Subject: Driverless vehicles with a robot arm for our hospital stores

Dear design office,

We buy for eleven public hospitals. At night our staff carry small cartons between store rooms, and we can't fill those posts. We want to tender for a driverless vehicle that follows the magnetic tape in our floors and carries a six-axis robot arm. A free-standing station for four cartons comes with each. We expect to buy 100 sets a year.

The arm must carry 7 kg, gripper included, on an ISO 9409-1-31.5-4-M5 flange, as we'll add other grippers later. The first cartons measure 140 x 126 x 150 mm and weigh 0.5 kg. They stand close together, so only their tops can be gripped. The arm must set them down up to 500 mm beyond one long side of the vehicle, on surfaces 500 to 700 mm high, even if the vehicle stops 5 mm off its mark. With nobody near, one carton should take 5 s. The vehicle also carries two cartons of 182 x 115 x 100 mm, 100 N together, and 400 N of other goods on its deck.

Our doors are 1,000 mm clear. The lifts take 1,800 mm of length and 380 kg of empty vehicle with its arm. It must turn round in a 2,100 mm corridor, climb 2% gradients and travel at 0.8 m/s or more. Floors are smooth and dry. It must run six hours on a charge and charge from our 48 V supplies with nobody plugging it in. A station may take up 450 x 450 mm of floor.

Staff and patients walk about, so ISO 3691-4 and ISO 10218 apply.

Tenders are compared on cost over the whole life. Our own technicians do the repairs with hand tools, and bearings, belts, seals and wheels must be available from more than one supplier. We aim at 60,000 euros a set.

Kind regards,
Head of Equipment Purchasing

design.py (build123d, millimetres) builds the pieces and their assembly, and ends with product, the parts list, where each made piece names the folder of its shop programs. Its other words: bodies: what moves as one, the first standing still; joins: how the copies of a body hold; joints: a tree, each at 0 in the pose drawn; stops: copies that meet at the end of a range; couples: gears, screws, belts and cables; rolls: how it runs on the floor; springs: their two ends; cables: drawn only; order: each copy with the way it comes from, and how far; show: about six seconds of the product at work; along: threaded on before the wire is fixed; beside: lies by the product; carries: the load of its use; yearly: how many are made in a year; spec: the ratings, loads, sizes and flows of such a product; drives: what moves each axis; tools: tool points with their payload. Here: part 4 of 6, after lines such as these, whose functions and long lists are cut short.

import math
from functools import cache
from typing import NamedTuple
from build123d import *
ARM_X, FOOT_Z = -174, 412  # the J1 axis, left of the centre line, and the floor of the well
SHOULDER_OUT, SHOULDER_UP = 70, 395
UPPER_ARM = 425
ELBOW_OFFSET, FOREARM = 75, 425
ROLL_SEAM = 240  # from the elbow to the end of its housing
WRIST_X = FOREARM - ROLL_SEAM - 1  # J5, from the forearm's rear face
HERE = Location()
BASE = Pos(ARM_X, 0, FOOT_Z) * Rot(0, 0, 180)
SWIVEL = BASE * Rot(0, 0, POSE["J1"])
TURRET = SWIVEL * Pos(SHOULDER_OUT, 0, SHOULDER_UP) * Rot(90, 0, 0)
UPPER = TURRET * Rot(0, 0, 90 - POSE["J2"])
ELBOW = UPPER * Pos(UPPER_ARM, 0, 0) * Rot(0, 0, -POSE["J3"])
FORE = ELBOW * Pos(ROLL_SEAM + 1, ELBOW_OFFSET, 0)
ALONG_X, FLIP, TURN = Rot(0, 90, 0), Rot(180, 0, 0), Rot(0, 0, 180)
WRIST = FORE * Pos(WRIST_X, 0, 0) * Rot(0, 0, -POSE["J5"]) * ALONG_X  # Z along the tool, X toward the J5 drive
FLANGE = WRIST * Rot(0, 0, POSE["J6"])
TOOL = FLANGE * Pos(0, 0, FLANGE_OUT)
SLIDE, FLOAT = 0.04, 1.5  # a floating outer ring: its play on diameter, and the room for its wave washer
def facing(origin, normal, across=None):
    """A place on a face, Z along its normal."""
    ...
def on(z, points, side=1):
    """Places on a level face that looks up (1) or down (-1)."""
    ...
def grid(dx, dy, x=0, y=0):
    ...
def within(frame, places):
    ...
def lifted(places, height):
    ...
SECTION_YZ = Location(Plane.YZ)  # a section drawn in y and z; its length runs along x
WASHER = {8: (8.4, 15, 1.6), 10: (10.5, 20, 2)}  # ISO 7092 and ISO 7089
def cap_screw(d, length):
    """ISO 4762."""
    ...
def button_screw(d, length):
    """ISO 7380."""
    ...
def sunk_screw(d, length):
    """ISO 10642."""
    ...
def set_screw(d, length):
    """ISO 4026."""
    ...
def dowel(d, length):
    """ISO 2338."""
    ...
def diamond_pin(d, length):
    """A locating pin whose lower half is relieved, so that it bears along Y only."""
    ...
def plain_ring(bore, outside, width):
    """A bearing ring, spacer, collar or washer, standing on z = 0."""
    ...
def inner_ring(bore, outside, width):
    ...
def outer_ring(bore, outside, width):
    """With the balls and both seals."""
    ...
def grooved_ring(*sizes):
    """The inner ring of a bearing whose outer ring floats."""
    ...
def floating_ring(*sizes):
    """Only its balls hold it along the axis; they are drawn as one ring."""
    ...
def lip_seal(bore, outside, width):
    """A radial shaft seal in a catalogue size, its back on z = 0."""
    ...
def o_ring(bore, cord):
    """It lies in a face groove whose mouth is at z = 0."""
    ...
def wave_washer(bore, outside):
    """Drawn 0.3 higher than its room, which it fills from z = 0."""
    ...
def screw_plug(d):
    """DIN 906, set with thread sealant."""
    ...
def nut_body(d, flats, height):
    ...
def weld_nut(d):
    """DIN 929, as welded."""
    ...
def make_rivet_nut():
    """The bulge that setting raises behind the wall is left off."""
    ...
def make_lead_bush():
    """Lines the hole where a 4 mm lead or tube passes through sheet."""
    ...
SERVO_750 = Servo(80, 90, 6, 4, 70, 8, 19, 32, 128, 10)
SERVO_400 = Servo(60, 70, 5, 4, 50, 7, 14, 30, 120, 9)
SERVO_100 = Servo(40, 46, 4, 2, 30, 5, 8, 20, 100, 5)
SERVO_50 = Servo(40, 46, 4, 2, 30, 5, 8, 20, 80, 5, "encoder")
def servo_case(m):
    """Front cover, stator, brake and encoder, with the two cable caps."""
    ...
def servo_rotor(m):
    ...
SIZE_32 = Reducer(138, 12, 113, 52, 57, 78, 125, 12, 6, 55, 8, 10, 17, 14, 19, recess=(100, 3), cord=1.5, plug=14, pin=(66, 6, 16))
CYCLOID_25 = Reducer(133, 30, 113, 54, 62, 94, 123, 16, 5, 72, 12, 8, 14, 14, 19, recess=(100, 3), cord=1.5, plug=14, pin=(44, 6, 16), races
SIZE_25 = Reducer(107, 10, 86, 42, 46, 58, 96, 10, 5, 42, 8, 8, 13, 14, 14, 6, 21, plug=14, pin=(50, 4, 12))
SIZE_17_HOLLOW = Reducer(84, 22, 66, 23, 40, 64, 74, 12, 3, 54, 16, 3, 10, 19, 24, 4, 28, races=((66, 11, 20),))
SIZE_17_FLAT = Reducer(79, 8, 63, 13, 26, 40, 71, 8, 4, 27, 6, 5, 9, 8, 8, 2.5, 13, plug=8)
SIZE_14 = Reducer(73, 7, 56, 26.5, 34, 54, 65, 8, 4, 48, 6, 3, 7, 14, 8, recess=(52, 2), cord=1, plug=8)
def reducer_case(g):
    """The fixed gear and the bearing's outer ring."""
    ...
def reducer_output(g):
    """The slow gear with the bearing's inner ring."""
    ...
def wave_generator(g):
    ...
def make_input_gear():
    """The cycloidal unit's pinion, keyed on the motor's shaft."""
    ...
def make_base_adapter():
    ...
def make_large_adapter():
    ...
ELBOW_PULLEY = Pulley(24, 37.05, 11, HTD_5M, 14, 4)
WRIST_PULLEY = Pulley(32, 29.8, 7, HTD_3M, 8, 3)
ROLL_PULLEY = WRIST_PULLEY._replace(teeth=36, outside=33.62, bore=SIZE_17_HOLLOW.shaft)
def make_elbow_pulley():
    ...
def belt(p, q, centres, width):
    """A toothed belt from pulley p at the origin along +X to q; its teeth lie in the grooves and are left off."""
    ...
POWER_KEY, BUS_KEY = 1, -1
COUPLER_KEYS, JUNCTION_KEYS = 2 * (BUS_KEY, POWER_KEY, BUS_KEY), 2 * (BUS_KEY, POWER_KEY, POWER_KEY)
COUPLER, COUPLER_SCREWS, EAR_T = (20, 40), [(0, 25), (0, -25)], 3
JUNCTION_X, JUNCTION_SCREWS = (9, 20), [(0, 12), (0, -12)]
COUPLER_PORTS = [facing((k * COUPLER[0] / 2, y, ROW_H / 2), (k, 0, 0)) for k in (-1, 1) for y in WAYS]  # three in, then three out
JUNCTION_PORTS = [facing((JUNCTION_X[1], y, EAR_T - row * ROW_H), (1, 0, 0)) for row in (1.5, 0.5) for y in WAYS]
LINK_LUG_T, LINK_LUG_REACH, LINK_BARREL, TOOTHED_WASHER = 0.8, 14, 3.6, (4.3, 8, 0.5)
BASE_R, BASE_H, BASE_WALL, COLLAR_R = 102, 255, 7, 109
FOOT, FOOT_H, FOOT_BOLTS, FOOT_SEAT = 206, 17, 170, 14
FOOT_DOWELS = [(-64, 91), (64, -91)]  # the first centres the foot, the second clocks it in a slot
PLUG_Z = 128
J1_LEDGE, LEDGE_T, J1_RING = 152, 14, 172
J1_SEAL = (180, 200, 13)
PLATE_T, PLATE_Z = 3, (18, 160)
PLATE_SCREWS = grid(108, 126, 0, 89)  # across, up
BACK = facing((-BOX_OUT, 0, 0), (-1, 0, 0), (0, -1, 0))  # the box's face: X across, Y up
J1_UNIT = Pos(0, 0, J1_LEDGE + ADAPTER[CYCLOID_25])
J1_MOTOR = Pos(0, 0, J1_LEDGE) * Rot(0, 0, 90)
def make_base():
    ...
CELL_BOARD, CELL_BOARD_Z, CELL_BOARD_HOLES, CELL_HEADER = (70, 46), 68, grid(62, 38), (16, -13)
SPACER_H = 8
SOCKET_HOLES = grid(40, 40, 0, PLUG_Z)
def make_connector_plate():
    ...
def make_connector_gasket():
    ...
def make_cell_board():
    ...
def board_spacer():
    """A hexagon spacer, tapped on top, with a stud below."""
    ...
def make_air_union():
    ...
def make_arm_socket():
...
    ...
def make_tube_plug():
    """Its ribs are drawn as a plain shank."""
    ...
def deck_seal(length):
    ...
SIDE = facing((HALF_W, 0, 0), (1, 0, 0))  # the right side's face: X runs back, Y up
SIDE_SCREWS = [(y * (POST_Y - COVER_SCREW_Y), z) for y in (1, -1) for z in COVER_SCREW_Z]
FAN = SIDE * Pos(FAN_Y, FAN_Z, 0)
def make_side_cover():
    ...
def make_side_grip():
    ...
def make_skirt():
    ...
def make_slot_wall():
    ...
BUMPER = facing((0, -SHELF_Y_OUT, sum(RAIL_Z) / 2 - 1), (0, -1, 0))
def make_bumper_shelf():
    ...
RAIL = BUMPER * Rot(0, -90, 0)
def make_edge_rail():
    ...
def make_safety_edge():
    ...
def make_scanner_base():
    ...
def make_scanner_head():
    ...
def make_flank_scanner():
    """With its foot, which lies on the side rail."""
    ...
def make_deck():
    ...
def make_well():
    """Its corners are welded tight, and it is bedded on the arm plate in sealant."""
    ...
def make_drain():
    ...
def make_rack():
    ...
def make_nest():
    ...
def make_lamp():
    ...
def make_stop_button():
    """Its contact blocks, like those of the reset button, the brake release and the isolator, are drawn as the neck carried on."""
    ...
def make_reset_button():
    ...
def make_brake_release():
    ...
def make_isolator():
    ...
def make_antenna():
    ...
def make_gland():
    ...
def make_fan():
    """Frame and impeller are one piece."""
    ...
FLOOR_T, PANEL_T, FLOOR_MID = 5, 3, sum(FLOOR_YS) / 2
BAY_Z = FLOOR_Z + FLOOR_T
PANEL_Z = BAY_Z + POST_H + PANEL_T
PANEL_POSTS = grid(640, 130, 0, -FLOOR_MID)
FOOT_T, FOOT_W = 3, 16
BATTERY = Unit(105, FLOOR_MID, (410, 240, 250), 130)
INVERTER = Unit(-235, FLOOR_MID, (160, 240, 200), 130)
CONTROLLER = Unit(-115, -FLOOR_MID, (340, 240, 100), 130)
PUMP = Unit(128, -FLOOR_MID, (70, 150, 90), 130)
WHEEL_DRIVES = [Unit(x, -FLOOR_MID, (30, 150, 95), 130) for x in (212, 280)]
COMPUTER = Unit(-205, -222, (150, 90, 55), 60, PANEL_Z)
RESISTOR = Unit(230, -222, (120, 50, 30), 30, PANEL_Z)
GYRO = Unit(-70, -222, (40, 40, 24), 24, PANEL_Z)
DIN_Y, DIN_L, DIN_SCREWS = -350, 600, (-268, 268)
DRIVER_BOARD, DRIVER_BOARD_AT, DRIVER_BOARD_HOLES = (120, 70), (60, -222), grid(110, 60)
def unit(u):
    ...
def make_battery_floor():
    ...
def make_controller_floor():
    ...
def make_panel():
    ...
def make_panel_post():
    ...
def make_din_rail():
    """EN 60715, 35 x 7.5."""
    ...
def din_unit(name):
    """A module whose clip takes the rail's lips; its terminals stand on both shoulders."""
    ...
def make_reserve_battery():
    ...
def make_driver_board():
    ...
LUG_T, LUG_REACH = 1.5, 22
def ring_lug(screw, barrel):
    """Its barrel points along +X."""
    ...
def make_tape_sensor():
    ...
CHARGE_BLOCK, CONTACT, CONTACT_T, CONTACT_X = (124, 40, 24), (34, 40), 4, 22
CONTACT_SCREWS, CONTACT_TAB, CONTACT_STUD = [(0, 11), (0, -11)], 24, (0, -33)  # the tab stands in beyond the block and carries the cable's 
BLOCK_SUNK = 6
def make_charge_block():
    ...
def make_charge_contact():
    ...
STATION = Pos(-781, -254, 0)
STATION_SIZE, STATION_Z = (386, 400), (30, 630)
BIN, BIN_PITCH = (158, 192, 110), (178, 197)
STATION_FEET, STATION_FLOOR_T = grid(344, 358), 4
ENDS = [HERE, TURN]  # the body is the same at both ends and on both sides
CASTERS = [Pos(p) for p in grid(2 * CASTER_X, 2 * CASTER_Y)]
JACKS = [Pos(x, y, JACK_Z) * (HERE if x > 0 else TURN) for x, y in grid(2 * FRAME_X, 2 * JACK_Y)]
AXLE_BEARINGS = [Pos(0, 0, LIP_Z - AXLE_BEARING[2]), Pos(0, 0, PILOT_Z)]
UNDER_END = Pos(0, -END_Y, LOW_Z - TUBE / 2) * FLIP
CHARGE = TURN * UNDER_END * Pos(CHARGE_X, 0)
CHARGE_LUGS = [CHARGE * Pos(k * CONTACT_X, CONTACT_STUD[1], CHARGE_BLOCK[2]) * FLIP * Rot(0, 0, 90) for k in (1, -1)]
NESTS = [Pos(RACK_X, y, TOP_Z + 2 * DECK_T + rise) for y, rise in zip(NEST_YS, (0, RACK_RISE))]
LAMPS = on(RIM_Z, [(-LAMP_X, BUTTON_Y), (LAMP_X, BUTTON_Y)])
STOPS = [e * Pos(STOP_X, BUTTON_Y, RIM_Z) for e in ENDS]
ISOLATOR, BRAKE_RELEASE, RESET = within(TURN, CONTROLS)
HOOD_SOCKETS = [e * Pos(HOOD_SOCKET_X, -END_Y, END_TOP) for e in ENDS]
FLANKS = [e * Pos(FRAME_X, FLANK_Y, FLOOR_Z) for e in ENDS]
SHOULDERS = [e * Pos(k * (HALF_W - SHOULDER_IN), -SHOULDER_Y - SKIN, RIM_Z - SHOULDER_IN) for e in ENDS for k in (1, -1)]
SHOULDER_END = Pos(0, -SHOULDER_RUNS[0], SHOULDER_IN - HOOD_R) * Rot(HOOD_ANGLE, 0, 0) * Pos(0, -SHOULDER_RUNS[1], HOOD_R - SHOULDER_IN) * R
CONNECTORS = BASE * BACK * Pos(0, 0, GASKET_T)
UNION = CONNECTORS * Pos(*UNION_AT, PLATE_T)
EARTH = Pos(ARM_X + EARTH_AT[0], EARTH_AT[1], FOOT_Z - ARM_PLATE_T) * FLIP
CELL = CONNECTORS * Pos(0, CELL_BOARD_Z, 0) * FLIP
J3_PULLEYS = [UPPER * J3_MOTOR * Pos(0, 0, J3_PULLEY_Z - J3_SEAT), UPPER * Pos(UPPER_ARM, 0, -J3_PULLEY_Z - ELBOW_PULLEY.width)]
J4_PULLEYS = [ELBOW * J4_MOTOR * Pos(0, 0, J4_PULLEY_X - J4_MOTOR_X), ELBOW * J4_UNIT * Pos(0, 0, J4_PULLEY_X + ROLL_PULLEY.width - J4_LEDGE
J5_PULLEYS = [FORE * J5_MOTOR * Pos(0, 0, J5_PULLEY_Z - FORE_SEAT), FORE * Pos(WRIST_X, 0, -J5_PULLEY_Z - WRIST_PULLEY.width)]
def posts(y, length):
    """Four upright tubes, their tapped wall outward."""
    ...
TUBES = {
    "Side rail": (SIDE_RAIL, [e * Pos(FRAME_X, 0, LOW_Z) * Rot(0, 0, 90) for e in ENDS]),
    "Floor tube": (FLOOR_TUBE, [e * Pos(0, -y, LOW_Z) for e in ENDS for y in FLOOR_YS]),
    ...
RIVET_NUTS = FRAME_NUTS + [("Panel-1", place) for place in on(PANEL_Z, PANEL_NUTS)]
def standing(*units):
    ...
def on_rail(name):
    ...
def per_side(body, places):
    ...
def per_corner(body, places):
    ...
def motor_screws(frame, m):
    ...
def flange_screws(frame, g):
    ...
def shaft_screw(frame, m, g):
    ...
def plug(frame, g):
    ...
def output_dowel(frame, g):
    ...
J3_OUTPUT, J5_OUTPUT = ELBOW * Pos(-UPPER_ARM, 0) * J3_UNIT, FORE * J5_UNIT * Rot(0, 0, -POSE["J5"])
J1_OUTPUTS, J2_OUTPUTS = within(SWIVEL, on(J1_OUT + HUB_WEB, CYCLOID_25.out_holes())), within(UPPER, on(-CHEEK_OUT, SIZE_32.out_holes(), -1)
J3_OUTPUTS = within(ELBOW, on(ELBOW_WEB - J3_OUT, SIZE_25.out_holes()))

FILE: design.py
J3_PORTS, ELBOW_PORTS, J6_PORTS = within(UPPER * J3_COUPLER, COUPLER_PORTS), within(ELBOW * JUNCTION, JUNCTION_PORTS), within(FORE * J6_COUPLER, COUPLER_PORTS)
LINK_EARTHS = {"upper arm": UPPER * CHEEK_EARTH, "elbow": ELBOW * ELBOW_EARTH, "forearm": FORE * FORE_EARTH}


def plugged(key):
    """The ways that take the plugs with this key; the J6 coupler's first pair stays empty."""
    ways = {"upper arm": zip(J3_PORTS, COUPLER_KEYS), "elbow": zip(ELBOW_PORTS, JUNCTION_KEYS), "forearm": ((J6_PORTS[k], COUPLER_KEYS[k]) for k in (1, 2, 4, 5))}
    return {body: [port for port, its_key in ports if its_key == key] for body, ports in ways.items()}


def on_earth_spots(height):
    return {body: lifted([place], height) for body, place in LINK_EARTHS.items()}


# Each piece's copies, by the body that carries them.
COPIES = {
    # frame
    "Side rail": {"vehicle": TUBES["Side rail"][1]},
    "Floor tube": {"vehicle": TUBES["Floor tube"][1]},
    "Bumper tube": {"vehicle": TUBES["Bumper tube"][1]},
    "Corner post": {"vehicle": TUBES["Corner post"][1]},
    "Main post": {"vehicle": TUBES["Main post"][1]},
    "Mid post": {"vehicle": posts(MID_Y, MID_POST[0])},
    "Wall tube": {"vehicle": TUBES["Wall tube"][1]},
    "Top rail": {"vehicle": TUBES["Top rail"][1]},
    "Cross tube": {"vehicle": [e * Pos(0, -y, z) for y, z in ((MID_Y, DRIVE_PLATE_Z + DRIVE_PLATE_T + TUBE / 2), (POST_Y, TOP_Z - TUBE / 2)) for e in ENDS]},
    "Arm tube": {"vehicle": [e * Pos(0, -MID_Y, FOOT_Z - ARM_PLATE_T - TUBE / 2) for e in ENDS]},
    "Arm plate": {"vehicle": [Pos(ARM_X, 0, FOOT_Z - ARM_PLATE_T)]},
    "Drive plate": {"vehicle": [e * Pos(CARRIAGE_X, 0, DRIVE_PLATE_Z) for e in ENDS]},
    "Caster bracket": {"vehicle": CASTERS},
    "Jack plate": {"vehicle": lifted(JACKS, -JACK_PLATE_T)},
    "Jack guide": {"vehicle": lifted(JACKS, JACK_GUIDE_Z - JACK_Z)},
    "Wheel guard": {"vehicle": ENDS},
    "Switch bracket": {"vehicle": [TURN]},
    "Bumper shelf": {"vehicle": ENDS},
    "Rivet nut": {"vehicle": [place for _, place in RIVET_NUTS]},
    # running gear
    "Caster plate": {"vehicle": CASTERS},
    "Caster fork": per_corner("caster", CASTERS),
    "Caster wheel": per_corner("caster wheel", [c * Pos(0, CASTER_TRAIL, CASTER_D / 2) * ALONG_X for c in CASTERS]),
    "Caster screw": {"vehicle": [c * p for c in CASTERS for p in on(CASTER_H - 4, CASTER_SCREWS, -1)]},
    "Jack bush": {"vehicle": lifted(JACKS, -JACK_PLATE_T + 1) + lifted(JACKS, JACK_GUIDE_Z - JACK_Z + 1)},
    "Jack case": {"vehicle": JACKS},
    "Jack rod": per_corner("jack", JACKS),
    "Jack foot": per_corner("jack", lifted(JACKS, JACK_CLEAR - JACK_Z)),
    "Jack screw": {"vehicle": [j * p for j in JACKS for p in on(JACK_FLANGE, JACK_SCREWS)]},
    "Guide head": {"vehicle": [e * Pos(CARRIAGE_X, 0, DRIVE_PLATE_Z) * FLIP for e in ENDS]},
    "Head screw": {"vehicle": [e * Pos(CARRIAGE_X, y, DRIVE_PLATE_Z + DRIVE_PLATE_T) for e in ENDS for _, y in HEAD_SCREWS]},
    "Guide shaft": {"vehicle": [e * Pos(CARRIAGE_X, y) for e in ENDS for _, y in GUIDES]},
    "Guide screw": {"vehicle": [e * Pos(CARRIAGE_X, y, DRIVE_PLATE_Z) for e in ENDS for _, y in GUIDES]},
    "Spring": {"vehicle": [e * Pos(CARRIAGE_X, y, CARRIAGE_TOP) for e in ENDS for _, y in GUIDES]},
    "Tie bar": {"vehicle": [e * Pos(CARRIAGE_X, 0, GUIDE_LOW - TIE_BAR_T) for e in ENDS]},
    "Tie screw": {"vehicle": [e * Pos(CARRIAGE_X, y, GUIDE_LOW - TIE_BAR_T) * FLIP for e in ENDS for _, y in GUIDES]},
    "Carriage": per_side("carriage", [HERE]),
    "Guide bush": per_side("carriage", [facing((k * CARRIAGE[0] / 2, y, 0), (k, 0, 0)) for k in (1, -1) for _, y in GUIDES]),
    "Axle bearing outer": per_side("carriage", AXLE_BEARINGS),
    "Axle bearing inner": per_side("wheel", AXLE_BEARINGS),
    "Bearing spacer": per_side("carriage", [HERE]),
    "Axle": per_side("wheel", [HERE]),
    "Axle clip": per_side("wheel", [Pos(0, 0, CLIP_Z[1] - 1.2)]),
    "Wheel centre": per_side("wheel", [HERE]),
    "Tread": per_side("wheel", [HERE]),
    "Wheel screw": per_side("wheel", on(AXLE_SEAT + AXLE_FLANGE + 12, WHEEL_SCREWS)),

    "Gearmotor": per_side("carriage", [Pos(0, 0, -CARRIAGE_FACE)]),
    "Gearmotor shaft": per_side("wheel", [Pos(0, 0, -CARRIAGE_FACE)]),
    "Gearmotor screw": per_side("carriage", on(-CARRIAGE_FACE - 8, GEARMOTOR_SCREWS, -1)),
    # supply and control
    "Battery floor": {"vehicle": [Pos(0, 0, FLOOR_Z)]},
    "Controller floor": {"vehicle": [Pos(0, 0, FLOOR_Z)]},
    "Floor screw": {"vehicle": on(BAY_Z, [(x, side * y) for side in (1, -1) for x in FLOOR_SCREWS for y in FLOOR_YS])},
    "Battery": {"vehicle": standing(BATTERY)},
    "Inverter": {"vehicle": standing(INVERTER)},
    "Arm controller": {"vehicle": standing(CONTROLLER)},
    "Vacuum pump": {"vehicle": standing(PUMP)},
    "Wheel drive": {"vehicle": standing(*WHEEL_DRIVES)},
    "Bay screw": {"vehicle": on(BAY_Z + FOOT_T, [p for u in (BATTERY, INVERTER, CONTROLLER, PUMP, *WHEEL_DRIVES) for p in u.holes()])},
    "Panel post": {"vehicle": on(BAY_Z, PANEL_POSTS)},
    "Post screw": {"vehicle": on(FLOOR_Z, PANEL_POSTS, -1)},
    "Panel": {"vehicle": [Pos(0, 0, PANEL_Z - PANEL_T)]},
    "Panel screw": {"vehicle": on(PANEL_Z, PANEL_POSTS)},
    "Din rail": {"vehicle": [Pos(0, DIN_Y, PANEL_Z)]},
    "Rail screw": {"vehicle": on(PANEL_Z + 1, [(x, DIN_Y) for x in DIN_SCREWS])},
    "Precharge unit": {"vehicle": on_rail("Precharge unit")},
    "Main fuse": {"vehicle": on_rail("Main fuse")},
    "Contactor": {"vehicle": on_rail("Contactor")},
    "Control fuse": {"vehicle": on_rail("Control fuse")},
    "Converter": {"vehicle": on_rail("Converter")},
    "Wheel fuse": {"vehicle": on_rail("Wheel fuse")},
    "Safety controller": {"vehicle": on_rail("Safety controller")},
    "IO module": {"vehicle": on_rail("IO module")},
    "Earth terminal": {"vehicle": on_rail("Earth terminal")},
    "Wireless client": {"vehicle": on_rail("Wireless client")},
    "Mains breaker": {"vehicle": on_rail("Mains breaker")},
    "Jack driver": {"vehicle": on_rail("Jack driver")},
    "Reserve battery": {"vehicle": [Pos(RESERVE_X, -END_Y, END_TOP)]},
    "Reserve screw": {"vehicle": on(END_TOP + EAR_T, [(RESERVE_X + x, -END_Y) for x in RESERVE_SCREWS])},
    "Earth lug": {"vehicle": [EARTH]},
    "Earth screw": {"vehicle": [EARTH * Pos(0, 0, LUG_T)]},
    "Computer": {"vehicle": standing(COMPUTER)},
    "Braking resistor": {"vehicle": standing(RESISTOR)},
    "Gyro": {"vehicle": standing(GYRO)},
    "Unit screw": {"vehicle": on(PANEL_Z + FOOT_T, [p for u in (COMPUTER, RESISTOR, GYRO) for p in u.holes()])},
    "Driver board": {"vehicle": [Pos(*DRIVER_BOARD_AT, PANEL_Z + SPACER_H)]},
    "Board spacer": {"vehicle": within(Pos(*DRIVER_BOARD_AT), on(PANEL_Z, DRIVER_BOARD_HOLES)) + within(CELL, on(0, CELL_BOARD_HOLES))},
    "Board screw": {"vehicle": within(Pos(*DRIVER_BOARD_AT), on(PANEL_Z + SPACER_H + 1.6, DRIVER_BOARD_HOLES)) + within(CELL, on(SPACER_H + 1.6, CELL_BOARD_HOLES))},
    "Tape sensor": {"vehicle": [e * UNDER_END for e in ENDS]},
    "Sensor screw": {"vehicle": [e * UNDER_END * Pos(x, 0, 26) for e in ENDS for x in SENSOR_SCREWS]},
    "Charge block": {"vehicle": [CHARGE]},
    "Block screw": {"vehicle": within(CHARGE, on(CHARGE_BLOCK[2] - BLOCK_SUNK, [(x, 0) for x in CHARGE_SCREWS]))},
    "Charge contact": {"vehicle": [CHARGE * Pos(k * CONTACT_X, 0, CHARGE_BLOCK[2]) for k in (1, -1)]},
    "Contact screw": {"vehicle": [CHARGE * Pos(k * CONTACT_X + x, y, CHARGE_BLOCK[2] + CONTACT_T) for k in (1, -1) for x, y in CONTACT_SCREWS]},
    "Contact stud": {"vehicle": [p * Pos(0, 0, -CONTACT_T) * FLIP for p in CHARGE_LUGS]},
    "Charge lug": {"vehicle": CHARGE_LUGS},
    "Stud nut": {"vehicle": lifted(CHARGE_LUGS, LUG_T)},
    # body
    "Scanner base": {"vehicle": [e * Pos(0, 0, SHELF_Z) for e in ENDS]},
    "Scanner head": {"vehicle": [e * Pos(0, 0, SHELF_Z) for e in ENDS]},
    "Scanner screw": {"vehicle": [e * p for e in ENDS for p in on(SHELF_Z - SHELF_T, SCANNER_SCREWS, -1)]},
    "Flank scanner": {"vehicle": FLANKS},
    "Flank screw": {"vehicle": [p * Pos(0, y, FLANK_FOOT) for p in FLANKS for y in FLANK_SCREWS]},
    "Edge rail": {"vehicle": [e * RAIL for e in ENDS]},
    "Shelf nut": {"vehicle": [e * BUMPER * Pos(x, 0, -SHELF_T) * FLIP for e in ENDS for x in RAIL_SCREWS]},
    "Edge screw": {"vehicle": [e * BUMPER * Pos(x, 0, 2) for e in ENDS for x in RAIL_SCREWS]},
    "Safety edge": {"vehicle": [e * RAIL for e in ENDS]},
    "Lead bush": {"vehicle": [e * BUMPER * Pos(EDGE_LEAD_X, 0, -SHELF_T) * FLIP for e in ENDS] + on(FOOT_Z + SKIN, [AIR_HOLE])},
    "Slot wall": {"vehicle": [e * facing((0, -WALL_Y, 0), (0, -1, 0)) for e in ENDS]},
    "Wall screw": {"vehicle": [e * facing((x, -WALL_Y - SKIN, WALL_SCREW_Z), (0, -1, 0)) for e in ENDS for x in WALL_SCREWS]},
    "Skirt": {"vehicle": [e * SIDE * Pos(0, 0, -SKIN) for e in ENDS]},
    "Skirt screw": {"vehicle": [e * SIDE * Pos(y, LOW_Z) for e in ENDS for y in SKIRT_SCREWS]},
    "Well": {"vehicle": [Pos(0, 0, FOOT_Z)]},
    "Deck": {"vehicle": [Pos(0, 0, TOP_Z)]},
    "Hood seal": {"vehicle": [e * Pos(0, -SEAL_Y, TOP_Z + DECK_T) for e in ENDS]},
    "Side seal": {"vehicle": [e * Pos(SEAL_X, 0, TOP_Z + DECK_T) * Rot(0, 0, 90) for e in ENDS]},
    "Deck screw": {"vehicle": on(TOP_Z + DECK_T, [(x * DECK_SCREW_X, y) for x in (1, -1) for y in DECK_SCREWS])},
    "Well screw": {"vehicle": on(FOOT_Z + SKIN, [(ARM_X + x, y) for x, y in WELL_SCREWS])},
    "Gland": {"vehicle": [Pos(*CABLE_GLAND, FOOT_Z + SKIN)]},
    "Gland nut": {"vehicle": [Pos(*CABLE_GLAND, FOOT_Z) * FLIP]},
    "Drain": {"vehicle": [Pos(*DRAIN_AT, FOOT_Z + SKIN)]},
    "Drain nut": {"vehicle": [Pos(*DRAIN_AT, FOOT_Z) * FLIP]},
    "Isolator": {"vehicle": [ISOLATOR]},
    "Reset button": {"vehicle": [RESET]},
    "Brake release": {"vehicle": [BRAKE_RELEASE]},
    "Hood socket": {"vehicle": HOOD_SOCKETS},
    "Hood socket screw": {"vehicle": [p * Pos(x, 0, EAR_T) for p in HOOD_SOCKETS for x in HOOD_SOCKET_SCREWS]},
    "Hood plug": {"vehicle": HOOD_SOCKETS},
    "Antenna": {"vehicle": [Pos(*ANTENNA_AT, TOP_Z + DECK_T)]},
    "Antenna nut": {"vehicle": [Pos(*ANTENNA_AT, TOP_Z) * FLIP]},
    "Rack": {"vehicle": [Pos(0, 0, TOP_Z + DECK_T)]},
    "Deck nut": {"vehicle": on(TOP_Z, RACK_SCREWS, -1) + [n * p for n in NESTS for p in on(-DECK_T, NEST_SCREWS, -1)]},
    "Rack screw": {"vehicle": on(TOP_Z + 2 * DECK_T, RACK_SCREWS)},
    "Nest": {"vehicle": NESTS},
    "Nest screw": {"vehicle": [n * p for n in NESTS for p in on(NEST_T, NEST_SCREWS)]},
    "Carton": {"vehicle": lifted(NESTS, NEST_FLOOR)},
    "Side cover": {"vehicle": ENDS},
    "Side grip": {"vehicle": [HERE]},
    "Fan": {"vehicle": [e * FAN * Pos(0, 0, -SKIN) for e in ENDS]},
    "Fan screw": {"vehicle": [e * FAN * p for e in ENDS for p in on(0, FAN_SCREWS)]},
    "Side screw": {"vehicle": [e * SIDE * Pos(p) for e in ENDS for p in SIDE_SCREWS]},
    "Front hood": {"vehicle": [HERE]},
    "Rear hood": {"vehicle": [TURN]},
    "Hood cheek": {"vehicle": [e * Pos(x, 0, 0) * SECTION_YZ for e in ENDS for x in (HALF_W - SKIN, -HALF_W)]},
    "Hood shoulder": {"vehicle": SHOULDERS},
    "Shoulder cap": {"vehicle": [p * Rot(-90, 0, 0) for p in SHOULDERS]},
    "Tube plug": {"vehicle": [p * SHOULDER_END for p in SHOULDERS]},
    "Hood screw": {"vehicle": [e * facing((k * HALF_W, y, z), (k, 0, 0)) for e in ENDS for k in (1, -1) for y, z in HOOD_SCREWS]},
    "Lamp": {"vehicle": LAMPS},
    "Stop button": {"vehicle": STOPS},
    "Stop collar": {"vehicle": STOPS},
    "Panel nut": {"vehicle": [p * Pos(0, 0, -t) * FLIP for t, places in ((SKIN, (*LAMPS, *STOPS)), (SWITCH_T, (ISOLATOR, RESET, BRAKE_RELEASE))) for p in places]},
    # arm base and J1
    "Base": {"vehicle": [BASE]},
    "Foot dowel": {"vehicle": within(BASE, on(-9, FOOT_DOWELS))},
    "Foot bolt": {"vehicle": within(BASE, on(FOOT_SEAT, grid(FOOT_BOLTS, FOOT_BOLTS)))},
    "Connector gasket": {"vehicle": [BASE * BACK]},
    "Connector plate": {"vehicle": [CONNECTORS]},
    "Connector screw": {"vehicle": within(CONNECTORS, on(PLATE_T, PLATE_SCREWS))},
    "Cell board": {"vehicle": [CELL * Pos(0, 0, SPACER_H)]},
    "Arm socket": {"vehicle": [CONNECTORS * Pos(0, PLUG_Z, PLATE_T)]},
    "Socket screw": {"vehicle": within(CONNECTORS, on(PLATE_T + 3, SOCKET_HOLES))},
    "Arm plug": {"vehicle": [CONNECTORS * Pos(0, PLUG_Z, PLATE_T)]},
    "Air union": {"vehicle": [UNION]},
    "Union nut": {"vehicle": [UNION * Pos(0, 0, -PLATE_T) * FLIP]},
    "Large motor": {"vehicle": [BASE * J1_MOTOR], "turret": [TURRET * J2_MOTOR]},
    "Large rotor": {"J1 rotor": [BASE * J1_MOTOR], "J2 rotor": [TURRET * J2_MOTOR]},
    "Base adapter": {"vehicle": [BASE * Pos(0, 0, J1_LEDGE)]},
    "Large adapter": {"turret": [TURRET * J2_MOTOR]},
    "Large pilot ring": {"vehicle": [BASE * J1_MOTOR * FLIP], "turret": [TURRET * J2_MOTOR * FLIP]},
    "Large face ring": {"vehicle": [BASE * J1_UNIT * FLIP], "turret": [TURRET * J2_UNIT * FLIP]},
    "Large motor screw": {"vehicle": motor_screws(BASE * J1_MOTOR, SERVO_750), "turret": motor_screws(TURRET * J2_MOTOR, SERVO_750)},
    "J1 reducer": {"vehicle": [BASE * J1_UNIT]},
    "J1 carrier": {"turret": [SWIVEL * J1_UNIT]},
    "J1 input gear": {"J1 rotor": [BASE * J1_UNIT * Rot(0, 0, 90)]},
    "Large shaft screw": {"J1 rotor": shaft_screw(BASE * J1_MOTOR, SERVO_750, CYCLOID_25), "J2 rotor": shaft_screw(TURRET * J2_MOTOR, SERVO_750, SIZE_32)},
    "Large plug": {"turret": plug(SWIVEL * J1_UNIT, CYCLOID_25), "upper arm": plug(UPPER * J2_UNIT, SIZE_32), "elbow": plug(J3_OUTPUT, SIZE_25)},
    "Output dowel": {"turret": output_dowel(SWIVEL * J1_UNIT, CYCLOID_25), "upper arm": output_dowel(UPPER * J2_UNIT, SIZE_32)},
    "Large flange screw": {"turret": flange_screws(TURRET * J2_UNIT, SIZE_32)},
    "J1 flange screw": {"vehicle": flange_screws(BASE * J1_UNIT, CYCLOID_25)},
    "J1 seal": {"vehicle": [BASE * Pos(0, 0, BASE_H) * FLIP]},
    "Turret hub": {"turret": [SWIVEL]},
    "J1 washer": {"turret": J1_OUTPUTS},
    "J1 output screw": {"turret": lifted(J1_OUTPUTS, WASHER[8][2])},
    "Output washer": {"upper arm": J2_OUTPUTS},
    "Large output screw": {"upper arm": lifted(J2_OUTPUTS, WASHER[10][2])},
    # turret and J2
    "Turret": {"turret": [TURRET]},
    "Turret dowel": {"turret": within(SWIVEL, on(HUB_TOP - 10, TURRET_DOWELS))},
    "Turret screw": {"turret": within(SWIVEL, on(SHOULDER_UP + SHELF_Y, TURRET_SCREWS))},
    "Mark screw": {"turret": within(TURRET, on(-MARK_Z, [(x - SHOULDER_OUT, y) for x, y in MARK_SCREWS], -1))},
    "J2 reducer": {"turret": [TURRET * J2_UNIT]},
    "J2 flexspline": {"upper arm": [UPPER * J2_UNIT]},
    "J2 wave generator": {"J2 rotor": [TURRET * J2_UNIT]},
    "J2 seal": {"upper arm": [UPPER * Pos(0, 0, -CHEEK_IN) * FLIP]},
    "Shoulder ring": {"turret": [TURRET * Pos(0, 0, -CHEEK_IN - RING_L)]},
    "J2 wave washer": {"turret": [TURRET * Pos(0, 0, LINK_HALF - J2_BEARING[2] - FLOAT)]},
    "J2 bearing outer": {"turret": [TURRET * Pos(0, 0, LINK_HALF - J2_BEARING[2])]},
    "J2 bearing inner": {"upper arm": [UPPER * Pos(0, 0, LINK_HALF - J2_BEARING[2])]},
    # upper arm and J3
    "Upper arm": {"upper arm": [UPPER]},
    "Far cheek": {"upper arm": [UPPER]},
    "Bridge washer": {"upper arm": within(UPPER, on(FAR_SEAT, BRIDGE_BOLTS))},
    "Bridge bolt": {"upper arm": within(UPPER, on(FAR_SEAT + WASHER[8][2], BRIDGE_BOLTS))},
    "Elbow journal": {"upper arm": [UPPER * AT_J3]},
    "Journal screw": {"upper arm": within(UPPER * AT_J3, on(JOURNAL_TOP, JOURNAL_SCREWS))},
    "J3 motor": {"upper arm": [UPPER * J3_MOTOR]},
    "J3 rotor": {"J3 rotor": [UPPER * J3_MOTOR]},
    "Elbow motor plate": {"upper arm": [UPPER * J3_MOTOR]},
    "J3 motor screw": {"upper arm": motor_screws(UPPER * J3_MOTOR, SERVO_400)},
    "J3 plate screw": {"upper arm": within(UPPER * J3_MOTOR, on(J3_PLATE_T, J3_PLATE_SCREWS))},
    "J3 reducer": {"upper arm": [UPPER * J3_UNIT]},
    "J3 flexspline": {"elbow": [J3_OUTPUT]},
    "J3 wave generator": {"J3 input": [UPPER * J3_UNIT]},
    "J3 flange screw": {"upper arm": within(UPPER * J3_UNIT, on(0, SIZE_25.holes(), -1))},
    "Elbow pulley": {"J3 rotor": [J3_PULLEYS[0]], "J3 input": [J3_PULLEYS[1]]},
    "Elbow set screw": {"J3 rotor": [J3_PULLEYS[0] * ELBOW_PULLEY.set_screw(8)], "J3 input": [J3_PULLEYS[1] * ELBOW_PULLEY.set_screw(8)]},
    "J3 belt": {"upper arm": [UPPER * J3_LINE * Pos(0, 0, -J3_PULLEY_Z) * FLIP]},
    "J3 seal": {"elbow": [ELBOW * Pos(0, 0, -LINK_HALF)]},
    "Elbow ring": {"upper arm": [UPPER * Pos(UPPER_ARM, 0, 1 - CHEEK_IN)]},
    "J3 dowel": {"elbow": [J3_OUTPUT * Rot(0, 0, SIZE_25.pin_angle()) * Pos(SIZE_25.pin[0] / 2, 0, SIZE_25.length - SIZE_25.pin[2] / 2)]},
    "J3 washer": {"elbow": J3_OUTPUTS},
    "J3 output screw": {"elbow": lifted(J3_OUTPUTS, WASHER[8][2])},
    "J3 wave washer": {"elbow": [ELBOW * Pos(0, 0, LINK_HALF - J3_BEARING[2] - FLOAT)]},
    "J3 bearing outer": {"elbow": [ELBOW * Pos(0, 0, LINK_HALF - J3_BEARING[2])]},
    "J3 bearing inner": {"upper arm": [ELBOW * Pos(0, 0, LINK_HALF - J3_BEARING[2])]},
    "Near shoulder cover": {"upper arm": [UPPER]},
    "Near elbow cover": {"upper arm": [UPPER]},
    "Far shoulder cover": {"upper arm": [UPPER]},
    "Far elbow cover": {"upper arm": [UPPER]},
    "Cheek cover screw": {"upper arm": [UPPER * p for side in (1, -1) for p in on(side * (CHEEK_OUT + COVER_GRIP), ALL_COVER_SCREWS, side)]},
    # elbow and J4
    "Elbow housing": {"elbow": [ELBOW]},
    "Hump cover": {"elbow": [ELBOW]},
    "Hump screw": {"elbow": within(ELBOW * TOP(HUMP_Y), on(COVER_GRIP, HUMP_SCREWS))},
    "Small motor": {"elbow": [ELBOW * J4_MOTOR], "forearm": [FORE * J5_MOTOR]},
    "Small rotor": {"J4 rotor": [ELBOW * J4_MOTOR], "J5 rotor": [FORE * J5_MOTOR]},
    "Small motor screw": {"elbow": motor_screws(ELBOW * J4_MOTOR, SERVO_100), "forearm": motor_screws(FORE * J5_MOTOR, SERVO_100), "wrist": motor_screws(WRIST * J6_MOTOR, SERVO_50)},
    "Roll motor bracket": {"elbow": [ELBOW * J4_MOTOR]},
    "Bracket shim": {"elbow": within(ELBOW * J4_MOTOR, lifted(BRACKET_CUTS[-1].places, EAR_Y[0] - EAR_Y[1] - SHIM))},
    "Bracket screw": {"elbow": within(ELBOW * J4_MOTOR, BRACKET_CUTS[-1].places)},
    "J4 reducer": {"elbow": [ELBOW * J4_UNIT]},
    "J4 circular spline": {"forearm": [ELBOW * J4_UNIT]},
    "J4 wave generator": {"J4 input": [ELBOW * J4_UNIT]},
    "J4 flange screw": {"elbow": flange_screws(ELBOW * J4_UNIT, SIZE_17_HOLLOW)},
    "Roll pulley": {"J4 input": [J4_PULLEYS[1]]},
    "Roll set screw": {"J4 input": [J4_PULLEYS[1] * ROLL_PULLEY.set_screw(4)]},
    "Wrist pulley": {"J4 rotor": [J4_PULLEYS[0]], "J5 rotor": [J5_PULLEYS[0]], "J5 input": [J5_PULLEYS[1]]},
    "Wrist set screw": {"J4 rotor": [J4_PULLEYS[0] * WRIST_PULLEY.set_screw(8)], "J5 rotor": [J5_PULLEYS[0] * WRIST_PULLEY.set_screw(8)], "J5 input": [J5_PULLEYS[1] * WRIST_PULLEY.set_screw(8)]},
    "J4 belt": {"elbow": [J4_PULLEYS[0] * TURN]},
    "J4 seal": {"elbow": [ELBOW * facing((ROLL_SEAM, ELBOW_OFFSET, 0), (-1, 0, 0))]},
    "Guard tube": {"forearm": [ELBOW * J4_UNIT]},
    # forearm and J5
    "Forearm": {"forearm": [FORE]},
    "J4 sleeve": {"forearm": [FORE * Pos(-J4_SLEEVE[2] - 1, 0, 0) * ALONG_X]},
    "J4 output screw": {"forearm": within(FORE * Pos(FORE_WEB, 0, 0) * ALONG_X, on(0, SIZE_17_HOLLOW.out_holes()))},
    "Forearm plug": {"forearm": [FORE * Pos(CROTCH - 1, 0, 0) * ALONG_X]},
    "Wrist motor plate": {"forearm": [FORE * J5_MOTOR]},
    "J5 plate screw": {"forearm": within(FORE * J5_MOTOR, on(J5_PLATE_T, J5_PLATE_SCREWS))},
    "J5 reducer": {"forearm": [FORE * J5_UNIT]},
    "J5 flexspline": {"wrist": [J5_OUTPUT]},
    "J5 wave generator": {"J5 input": [FORE * J5_UNIT]},
    "J5 flange screw": {"forearm": within(FORE * J5_UNIT, on(0, SIZE_17_FLAT.holes(), -1))},
    "J5 belt": {"forearm": [J5_PULLEYS[0] * TURN]},
    "J5 seal": {"forearm": [FORE * Pos(WRIST_X, 0, -FORK_HALF) * FLIP]},
    "Trunnion": {"forearm": [FORE * Pos(WRIST_X, 0)]},
    "Trunnion screw": {"forearm": within(FORE * Pos(WRIST_X, 0), on(FORE_SEAT + TRUNNION_T, TRUNNION_SCREWS))},
    "J5 wave washer": {"wrist": [FORE * Pos(WRIST_X, 0, WRIST_HALF - J5_BEARING[2] - FLOAT)]},
    "J5 bearing outer": {"wrist": [FORE * Pos(WRIST_X, 0, WRIST_HALF - J5_BEARING[2])]},
    "J5 bearing inner": {"forearm": [FORE * Pos(WRIST_X, 0, WRIST_HALF - J5_BEARING[2])]},
    "Near forearm cover": {"forearm": [FORE]},
    "Far forearm cover": {"forearm": [FORE]},
    "Forearm cover screw": {"forearm": [FORE * p for side in (1, -1) for p in on(side * (FORE_SEAT + COVER_GRIP), FORE_SCREWS, side)]},
    "Air block": {"forearm": [FORE * UNDER_FORE]},
    "Air block screw": {"forearm": within(FORE * UNDER_FORE, on(AIR_BLOCK[2] - 7, AIR_BLOCK_SCREWS))},
    # wrist, J6 and tool
    "Wrist housing": {"wrist": [WRIST]},
    "J5 output screw": {"wrist": within(WRIST * WRIST_SIDE[1], on(WRIST_WALL - WRIST_HALF, SIZE_17_FLAT.out_holes(), -1))},
    "Wrist cap": {"wrist": [WRIST]},
    "Cap screw": {"wrist": within(WRIST, on(WRIST_BACK - COVER_GRIP, CAP_SCREWS, -1))},
    "J6 motor": {"wrist": [WRIST * J6_MOTOR]},
    "J6 rotor": {"J6 rotor": [WRIST * J6_MOTOR]},
    "Wrist adapter": {"wrist": [WRIST * J6_MOTOR]},
    "Wrist pilot ring": {"wrist": [WRIST * J6_MOTOR * FLIP]},
    "Wrist face ring": {"wrist": [WRIST * J6_UNIT * FLIP]},
    "J6 reducer": {"wrist": [WRIST * J6_UNIT]},
    "J6 flexspline": {"flange": [FLANGE * J6_UNIT]},
    "J6 wave generator": {"J6 rotor": [WRIST * J6_UNIT * Rot(0, 0, 90)]},
    "J6 shaft screw": {"J6 rotor": shaft_screw(WRIST * J6_MOTOR, SERVO_50, SIZE_14)},
    "Small plug": {"wrist": plug(J5_OUTPUT, SIZE_17_FLAT), "flange": plug(FLANGE * J6_UNIT, SIZE_14)},
    "J6 flange screw": {"wrist": flange_screws(WRIST * J6_UNIT, SIZE_14)},
    "Tool flange": {"flange": [FLANGE]},
    "J6 output screw": {"flange": within(FLANGE, on(WRIST_FRONT - 3.2, SIZE_14.out_holes()))},
    "J6 seal": {"wrist": [WRIST * Pos(0, 0, J6_SEAL_SEAT + J6_SEAL[2]) * FLIP]},
    "Coupler": {"upper arm": [UPPER * J3_COUPLER], "forearm": [FORE * J6_COUPLER]},
    "Junction": {"elbow": [ELBOW * JUNCTION]},
    "Coupler screw": {"upper arm": within(UPPER * J3_COUPLER, on(EAR_T, COUPLER_SCREWS)), "elbow": within(ELBOW * JUNCTION, on(EAR_T, JUNCTION_SCREWS)), "forearm": within(FORE * J6_COUPLER, on(EAR_T, COUPLER_SCREWS))},
    "Line plug": plugged(POWER_KEY),
    "Bus plug": plugged(BUS_KEY),
    "Toothed washer": on_earth_spots(0),
    "Link lug": on_earth_spots(TOOTHED_WASHER[2]),
    "Link earth screw": on_earth_spots(TOOTHED_WASHER[2] + LINK_LUG_T),
    "Tool pin": {"flange": within(TOOL, on(-6, ISO_PIN))},
    "Tool adapter": {"flange": [TOOL]},
    "Tool screw": {"flange": within(TOOL, on(TOOL_GRIP, ISO_SCREWS))},
    "Tool body": {"flange": [TOOL]},
    "Neck screw": {"flange": [TOOL * NECK_FLAT * Pos(0, 0, WING_SCREW)]},
    "Air fitting": {"flange": [TOOL * PORTS[0]]},
    "Air elbow": {"flange": within(TOOL, PORTS[1:])},
    "Tool plate": {"flange": [TOOL * Pos(0, 0, BODY_Z[1])]},
    "Tool plate screw": {"flange": within(TOOL, on(BODY_Z[1] + TOOL_PLATE_T, TOOL_PLATE_SCREWS))},
    "Suction stem": {"flange": within(TOOL, on(BODY_Z[1] + TOOL_PLATE_T, STEMS))},
    "Suction cup": {"flange": within(TOOL, on(CUP_Z - CUP_H, STEMS))},
    "Held carton": {"flange": [TOOL * Pos(0, 0, CUP_Z)]},
    # station
    "Station shell": {"vehicle": [STATION * e for e in ENDS]},
    "Station floor": {"vehicle": [STATION * Pos(0, 0, STATION_Z[0])]},
    "Station top": {"vehicle": [STATION * Pos(0, 0, STATION_Z[1] - DECK_T)]},
    "Station bin": {"vehicle": within(STATION, on(STATION_Z[1] - DECK_T - BIN[2], grid(*BIN_PITCH)))},
    "Station nut": {"vehicle": within(STATION, on(STATION_Z[0] + STATION_FLOOR_T, STATION_FEET))},
    "Station lock nut": {"vehicle": within(STATION, on(STATION_Z[0], STATION_FEET, -1))},
    "Station foot": {"vehicle": within(STATION, on(0, STATION_FEET))},
}
PLACES = {name: [p for places in bodies.values() for p in places] for name, bodies in COPIES.items()}


def copies(piece, places):
    return [place * piece for place in places]


if __name__ == "__main__":
    assembly = Compound(children=[
        *copies(make_side_rail(), PLACES["Side rail"]),  # Side rail
        *copies(make_floor_tube(), PLACES["Floor tube"]),  # Floor tube
        *copies(make_bumper_tube(), PLACES["Bumper tube"]),  # Bumper tube
        *copies(make_corner_post(), PLACES["Corner post"]),  # Corner post
        *copies(make_main_post(), PLACES["Main post"]),  # Main post
        *copies(make_mid_post(), PLACES["Mid post"]),  # Mid post
        *copies(make_wall_tube(), PLACES["Wall tube"]),  # Wall tube
        *copies(make_top_rail(), PLACES["Top rail"]),  # Top rail
        *copies(make_cross_tube(), PLACES["Cross tube"]),  # Cross tube
        *copies(make_arm_tube(), PLACES["Arm tube"]),  # Arm tube
        *copies(make_arm_plate(), PLACES["Arm plate"]),  # Arm plate
        *copies(make_drive_plate(), PLACES["Drive plate"]),  # Drive plate
        *copies(make_caster_bracket(), PLACES["Caster bracket"]),  # Caster bracket
        *copies(make_jack_plate(), PLACES["Jack plate"]),  # Jack plate
        *copies(make_jack_guide(), PLACES["Jack guide"]),  # Jack guide
        *copies(make_wheel_guard(), PLACES["Wheel guard"]),  # Wheel guard
        *copies(make_switch_bracket(), PLACES["Switch bracket"]),  # Switch bracket
        *copies(make_bumper_shelf(), PLACES["Bumper shelf"]),  # Bumper shelf
        *copies(make_rivet_nut(), PLACES["Rivet nut"]),  # Rivet nut
        *copies(make_caster_plate(), PLACES["Caster plate"]),  # Caster plate
        *copies(make_caster_fork(), PLACES["Caster fork"]),  # Caster fork
        *copies(make_caster_wheel(), PLACES["Caster wheel"]),  # Caster wheel

        *copies(cap_screw(8, 12), PLACES["Caster screw"]),  # Caster screw
        *copies(make_jack_bush(), PLACES["Jack bush"]),  # Jack bush
        *copies(make_jack_case(), PLACES["Jack case"]),  # Jack case
        *copies(make_jack_rod(), PLACES["Jack rod"]),  # Jack rod
        *copies(make_jack_foot(), PLACES["Jack foot"]),  # Jack foot
        *copies(cap_screw(8, 20), PLACES["Jack screw"]),  # Jack screw
        *copies(make_guide_head(), PLACES["Guide head"]),  # Guide head
        *copies(cap_screw(10, 20), PLACES["Head screw"]),  # Head screw
        *copies(make_guide_shaft(), PLACES["Guide shaft"]),  # Guide shaft
        *copies(cap_screw(10, 25), PLACES["Guide screw"]),  # Guide screw
        *copies(make_spring(), PLACES["Spring"]),  # Spring
        *copies(make_tie_bar(), PLACES["Tie bar"]),  # Tie bar
        *copies(cap_screw(8, 20), PLACES["Tie screw"]),  # Tie screw
        *copies(make_carriage(), PLACES["Carriage"]),  # Carriage
        *copies(make_guide_bush(), PLACES["Guide bush"]),  # Guide bush
        *copies(outer_ring(*AXLE_BEARING), PLACES["Axle bearing outer"]),  # Axle bearing outer
        *copies(inner_ring(*AXLE_BEARING), PLACES["Axle bearing inner"]),  # Axle bearing inner
        *copies(make_bearing_spacer(), PLACES["Bearing spacer"]),  # Bearing spacer
        *copies(make_axle(), PLACES["Axle"]),  # Axle
        *copies(make_axle_clip(), PLACES["Axle clip"]),  # Axle clip
        *copies(make_wheel_centre(), PLACES["Wheel centre"]),  # Wheel centre
        *copies(make_tread(), PLACES["Tread"]),  # Tread
        *copies(cap_screw(8, 25), PLACES["Wheel screw"]),  # Wheel screw
        *copies(make_gearmotor(), PLACES["Gearmotor"]),  # Gearmotor
        *copies(make_gearmotor_shaft(), PLACES["Gearmotor shaft"]),  # Gearmotor shaft
        *copies(cap_screw(5, 16), PLACES["Gearmotor screw"]),  # Gearmotor screw
        *copies(make_battery_floor(), PLACES["Battery floor"]),  # Battery floor
        *copies(make_controller_floor(), PLACES["Controller floor"]),  # Controller floor
        *copies(button_screw(5, 16), PLACES["Floor screw"]),  # Floor screw
        *copies(unit(BATTERY), PLACES["Battery"]),  # Battery
        *copies(unit(INVERTER), PLACES["Inverter"]),  # Inverter
        *copies(unit(CONTROLLER), PLACES["Arm controller"]),  # Arm controller
        *copies(unit(PUMP), PLACES["Vacuum pump"]),  # Vacuum pump
        *copies(unit(WHEEL_DRIVES[0]), PLACES["Wheel drive"]),  # Wheel drive
        *copies(cap_screw(5, 8), PLACES["Bay screw"]),  # Bay screw
        *copies(make_panel_post(), PLACES["Panel post"]),  # Panel post
        *copies(cap_screw(6, 16), PLACES["Post screw"]),  # Post screw
        *copies(make_panel(), PLACES["Panel"]),  # Panel
        *copies(cap_screw(6, 12), PLACES["Panel screw"]),  # Panel screw
        *copies(make_din_rail(), PLACES["Din rail"]),  # Din rail
        *copies(button_screw(5, 12), PLACES["Rail screw"]),  # Rail screw
        *copies(din_unit("Precharge unit"), PLACES["Precharge unit"]),  # Precharge unit
        *copies(din_unit("Main fuse"), PLACES["Main fuse"]),  # Main fuse
        *copies(din_unit("Contactor"), PLACES["Contactor"]),  # Contactor
        *copies(din_unit("Control fuse"), PLACES["Control fuse"]),  # Control fuse
        *copies(din_unit("Converter"), PLACES["Converter"]),  # Converter
        *copies(din_unit("Wheel fuse"), PLACES["Wheel fuse"]),  # Wheel fuse
        *copies(din_unit("Safety controller"), PLACES["Safety controller"]),  # Safety controller
        *copies(din_unit("IO module"), PLACES["IO module"]),  # IO module
        *copies(din_unit("Earth terminal"), PLACES["Earth terminal"]),  # Earth terminal
        *copies(din_unit("Wireless client"), PLACES["Wireless client"]),  # Wireless client
        *copies(din_unit("Mains breaker"), PLACES["Mains breaker"]),  # Mains breaker
        *copies(din_unit("Jack driver"), PLACES["Jack driver"]),  # Jack driver
        *copies(make_reserve_battery(), PLACES["Reserve battery"]),  # Reserve battery
        *copies(button_screw(5, 16), PLACES["Reserve screw"]),  # Reserve screw
        *copies(ring_lug(6, 6), PLACES["Earth lug"]),  # Earth lug
        *copies(cap_screw(6, 12), PLACES["Earth screw"]),  # Earth screw
        *copies(unit(COMPUTER), PLACES["Computer"]),  # Computer
        *copies(unit(RESISTOR), PLACES["Braking resistor"]),  # Braking resistor
        *copies(unit(GYRO), PLACES["Gyro"]),  # Gyro
        *copies(cap_screw(5, 16), PLACES["Unit screw"]),  # Unit screw
        *copies(make_driver_board(), PLACES["Driver board"]),  # Driver board
        *copies(board_spacer(), PLACES["Board spacer"]),  # Board spacer
        *copies(cap_screw(3, 6), PLACES["Board screw"]),  # Board screw
        *copies(make_tape_sensor(), PLACES["Tape sensor"]),  # Tape sensor
        *copies(cap_screw(5, 40), PLACES["Sensor screw"]),  # Sensor screw
        *copies(make_charge_block(), PLACES["Charge block"]),  # Charge block
        *copies(cap_screw(5, 30), PLACES["Block screw"]),  # Block screw
        *copies(make_charge_contact(), PLACES["Charge contact"]),  # Charge contact
        *copies(sunk_screw(4, 12), PLACES["Contact screw"]),  # Contact screw
        *copies(sunk_screw(5, 12), PLACES["Contact stud"]),  # Contact stud
        *copies(ring_lug(5, 8), PLACES["Charge lug"]),  # Charge lug
        *copies(nut_body(5, 8, 4.7), PLACES["Stud nut"]),  # Stud nut
        *copies(make_scanner_base(), PLACES["Scanner base"]),  # Scanner base
        *copies(make_scanner_head(), PLACES["Scanner head"]),  # Scanner head
        *copies(cap_screw(5, 10), PLACES["Scanner screw"]),  # Scanner screw
        *copies(make_flank_scanner(), PLACES["Flank scanner"]),  # Flank scanner
        *copies(cap_screw(5, 16), PLACES["Flank screw"]),  # Flank screw
        *copies(make_edge_rail(), PLACES["Edge rail"]),  # Edge rail
        *copies(weld_nut(5), PLACES["Shelf nut"]),  # Shelf nut
        *copies(button_screw(5, 10), PLACES["Edge screw"]),  # Edge screw
        *copies(make_safety_edge(), PLACES["Safety edge"]),  # Safety edge
        *copies(make_lead_bush(), PLACES["Lead bush"]),  # Lead bush
        *copies(make_slot_wall(), PLACES["Slot wall"]),  # Slot wall
        *copies(button_screw(5, 16), PLACES["Wall screw"]),  # Wall screw
        *copies(make_skirt(), PLACES["Skirt"]),  # Skirt
        *copies(button_screw(5, 16), PLACES["Skirt screw"]),  # Skirt screw
        *copies(make_well(), PLACES["Well"]),  # Well
        *copies(make_deck(), PLACES["Deck"]),  # Deck
        *copies(deck_seal(2 * SEAL_X + DECK_SEAL[0]), PLACES["Hood seal"]),  # Hood seal
        *copies(deck_seal(2 * SEAL_Y - DECK_SEAL[0]), PLACES["Side seal"]),  # Side seal
        *copies(button_screw(5, 16), PLACES["Deck screw"]),  # Deck screw
        *copies(button_screw(5, 8), PLACES["Well screw"]),  # Well screw
        *copies(make_gland(), PLACES["Gland"]),  # Gland
        *copies(nut_body(32, 41, 6), PLACES["Gland nut"]),  # Gland nut
        *copies(make_drain(), PLACES["Drain"]),  # Drain
        *copies(nut_body(12, 17, 4), PLACES["Drain nut"]),  # Drain nut
        *copies(make_isolator(), PLACES["Isolator"]),  # Isolator
        *copies(make_reset_button(), PLACES["Reset button"]),  # Reset button
        *copies(make_brake_release(), PLACES["Brake release"]),  # Brake release
        *copies(make_hood_socket(), PLACES["Hood socket"]),  # Hood socket
        *copies(button_screw(5, 16), PLACES["Hood socket screw"]),  # Hood socket screw
        *copies(make_hood_plug(), PLACES["Hood plug"]),  # Hood plug
        *copies(make_antenna(), PLACES["Antenna"]),  # Antenna
        *copies(nut_body(12, 17, 4), PLACES["Antenna nut"]),  # Antenna nut
        *copies(make_rack(), PLACES["Rack"]),  # Rack
        *copies(weld_nut(4), PLACES["Deck nut"]),  # Deck nut
        *copies(button_screw(4, 10), PLACES["Rack screw"]),  # Rack screw
        *copies(make_nest(), PLACES["Nest"]),  # Nest
        *copies(button_screw(4, 16), PLACES["Nest screw"]),  # Nest screw
        *copies(carton(*CARTON), PLACES["Carton"]),  # Carton
        *copies(make_side_cover(), PLACES["Side cover"]),  # Side cover
        *copies(make_side_grip(), PLACES["Side grip"]),  # Side grip
        *copies(make_fan(), PLACES["Fan"]),  # Fan
        *copies(button_screw(4, 12), PLACES["Fan screw"]),  # Fan screw
        *copies(button_screw(5, 16), PLACES["Side screw"]),  # Side screw
        *copies(make_front_hood(), PLACES["Front hood"]),  # Front hood
        *copies(make_rear_hood(), PLACES["Rear hood"]),  # Rear hood
        *copies(make_hood_cheek(), PLACES["Hood cheek"]),  # Hood cheek
        *copies(make_hood_shoulder(), PLACES["Hood shoulder"]),  # Hood shoulder
        *copies(make_shoulder_cap(), PLACES["Shoulder cap"]),  # Shoulder cap
        *copies(make_tube_plug(), PLACES["Tube plug"]),  # Tube plug
        *copies(button_screw(5, 16), PLACES["Hood screw"]),  # Hood screw
        *copies(make_lamp(), PLACES["Lamp"]),  # Lamp
        *copies(make_stop_button(), PLACES["Stop button"]),  # Stop button
        *copies(plain_ring(BUTTON_HOLE, 60, 1), PLACES["Stop collar"]),  # Stop collar
        *copies(nut_body(22, 28, 5), PLACES["Panel nut"]),  # Panel nut
        *copies(make_base(), PLACES["Base"]),  # Base
        *copies(dowel(8, 20), PLACES["Foot dowel"]),  # Foot dowel
        *copies(cap_screw(10, 30), PLACES["Foot bolt"]),  # Foot bolt
        *copies(make_connector_gasket(), PLACES["Connector gasket"]),  # Connector gasket
        *copies(make_connector_plate(), PLACES["Connector plate"]),  # Connector plate
        *copies(cap_screw(4, 12), PLACES["Connector screw"]),  # Connector screw
        *copies(make_cell_board(), PLACES["Cell board"]),  # Cell board
        *copies(make_arm_socket(), PLACES["Arm socket"]),  # Arm socket
        *copies(button_screw(3, 6), PLACES["Socket screw"]),  # Socket screw
        *copies(make_arm_plug(), PLACES["Arm plug"]),  # Arm plug
        *copies(make_air_union(), PLACES["Air union"]),  # Air union
        *copies(nut_body(10, 13, 3), PLACES["Union nut"]),  # Union nut
        *copies(servo_case(SERVO_750), PLACES["Large motor"]),  # Large motor
        *copies(servo_rotor(SERVO_750), PLACES["Large rotor"]),  # Large rotor
        *copies(make_base_adapter(), PLACES["Base adapter"]),  # Base adapter
        *copies(make_large_adapter(), PLACES["Large adapter"]),  # Large adapter
        *copies(o_ring(SERVO_750.pilot, SIZE_32.cord), PLACES["Large pilot ring"]),  # Large pilot ring
        *copies(o_ring(SIZE_32.ring_bore(), SIZE_32.cord), PLACES["Large face ring"]),  # Large face ring
        *copies(cap_screw(6, 18), PLACES["Large motor screw"]),  # Large motor screw
        *copies(reducer_case(CYCLOID_25), PLACES["J1 reducer"]),  # J1 reducer
        *copies(reducer_output(CYCLOID_25), PLACES["J1 carrier"]),  # J1 carrier
        *copies(make_input_gear(), PLACES["J1 input gear"]),  # J1 input gear
        *copies(cap_screw(6, 16), PLACES["Large shaft screw"]),  # Large shaft screw
        *copies(screw_plug(14), PLACES["Large plug"]),  # Large plug
        *copies(dowel(*SIZE_32.pin[1:]), PLACES["Output dowel"]),  # Output dowel
        *copies(cap_screw(6, 35), PLACES["Large flange screw"]),  # Large flange screw
        *copies(cap_screw(5, 55), PLACES["J1 flange screw"]),  # J1 flange screw
        *copies(lip_seal(*J1_SEAL), PLACES["J1 seal"]),  # J1 seal
        *copies(make_turret_hub(), PLACES["Turret hub"]),  # Turret hub
        *copies(plain_ring(*WASHER[8]), PLACES["J1 washer"]),  # J1 washer
        *copies(cap_screw(8, 30), PLACES["J1 output screw"]),  # J1 output screw
        *copies(plain_ring(*WASHER[10]), PLACES["Output washer"]),  # Output washer
        *copies(cap_screw(10, 30), PLACES["Large output screw"]),  # Large output screw
        *copies(make_turret(), PLACES["Turret"]),  # Turret
        *copies(dowel(6, 20), PLACES["Turret dowel"]),  # Turret dowel
        *copies(cap_screw(8, 40), PLACES["Turret screw"]),  # Turret screw
        *copies(cap_screw(4, 8), PLACES["Mark screw"]),  # Mark screw
        *copies(reducer_case(SIZE_32), PLACES["J2 reducer"]),  # J2 reducer
        *copies(reducer_output(SIZE_32), PLACES["J2 flexspline"]),  # J2 flexspline
        *copies(wave_generator(SIZE_32), PLACES["J2 wave generator"]),  # J2 wave generator
        *copies(lip_seal(*J2_SEAL), PLACES["J2 seal"]),  # J2 seal
        *copies(make_shoulder_ring(), PLACES["Shoulder ring"]),  # Shoulder ring
        *copies(wave_washer(142, 149), PLACES["J2 wave washer"]),  # J2 wave washer
        *copies(floating_ring(*J2_BEARING), PLACES["J2 bearing outer"]),  # J2 bearing outer
        *copies(grooved_ring(*J2_BEARING), PLACES["J2 bearing inner"]),  # J2 bearing inner
        *copies(make_upper_arm(), PLACES["Upper arm"]),  # Upper arm
        *copies(make_far_cheek(), PLACES["Far cheek"]),  # Far cheek
        *copies(plain_ring(*WASHER[8]), PLACES["Bridge washer"]),  # Bridge washer
        *copies(cap_screw(8, 30), PLACES["Bridge bolt"]),  # Bridge bolt
        *copies(make_elbow_journal(), PLACES["Elbow journal"]),  # Elbow journal
        *copies(cap_screw(6, 16), PLACES["Journal screw"]),  # Journal screw
        *copies(servo_case(SERVO_400), PLACES["J3 motor"]),  # J3 motor
        *copies(servo_rotor(SERVO_400), PLACES["J3 rotor"]),  # J3 rotor
        *copies(make_elbow_motor_plate(), PLACES["Elbow motor plate"]),  # Elbow motor plate
        *copies(cap_screw(5, 12), PLACES["J3 motor screw"]),  # J3 motor screw
        *copies(cap_screw(5, 12), PLACES["J3 plate screw"]),  # J3 plate screw
        *copies(reducer_case(SIZE_25), PLACES["J3 reducer"]),  # J3 reducer
        *copies(reducer_output(SIZE_25), PLACES["J3 flexspline"]),  # J3 flexspline
        *copies(wave_generator(SIZE_25), PLACES["J3 wave generator"]),  # J3 wave generator
        *copies(cap_screw(5, 20), PLACES["J3 flange screw"]),  # J3 flange screw
        *copies(make_elbow_pulley(), PLACES["Elbow pulley"]),  # Elbow pulley
        *copies(set_screw(4, 8), PLACES["Elbow set screw"]),  # Elbow set screw
        *copies(belt(ELBOW_PULLEY, ELBOW_PULLEY, J3_CENTRES, 9), PLACES["J3 belt"]),  # J3 belt
        *copies(lip_seal(*J3_SEAL), PLACES["J3 seal"]),  # J3 seal
        *copies(make_elbow_ring(), PLACES["Elbow ring"]),  # Elbow ring
        *copies(diamond_pin(*SIZE_25.pin[1:]), PLACES["J3 dowel"]),  # J3 dowel
        *copies(plain_ring(*WASHER[8]), PLACES["J3 washer"]),  # J3 washer
        *copies(cap_screw(8, 20), PLACES["J3 output screw"]),  # J3 output screw
        *copies(wave_washer(72, 77), PLACES["J3 wave washer"]),  # J3 wave washer
        *copies(floating_ring(*J3_BEARING), PLACES["J3 bearing outer"]),  # J3 bearing outer
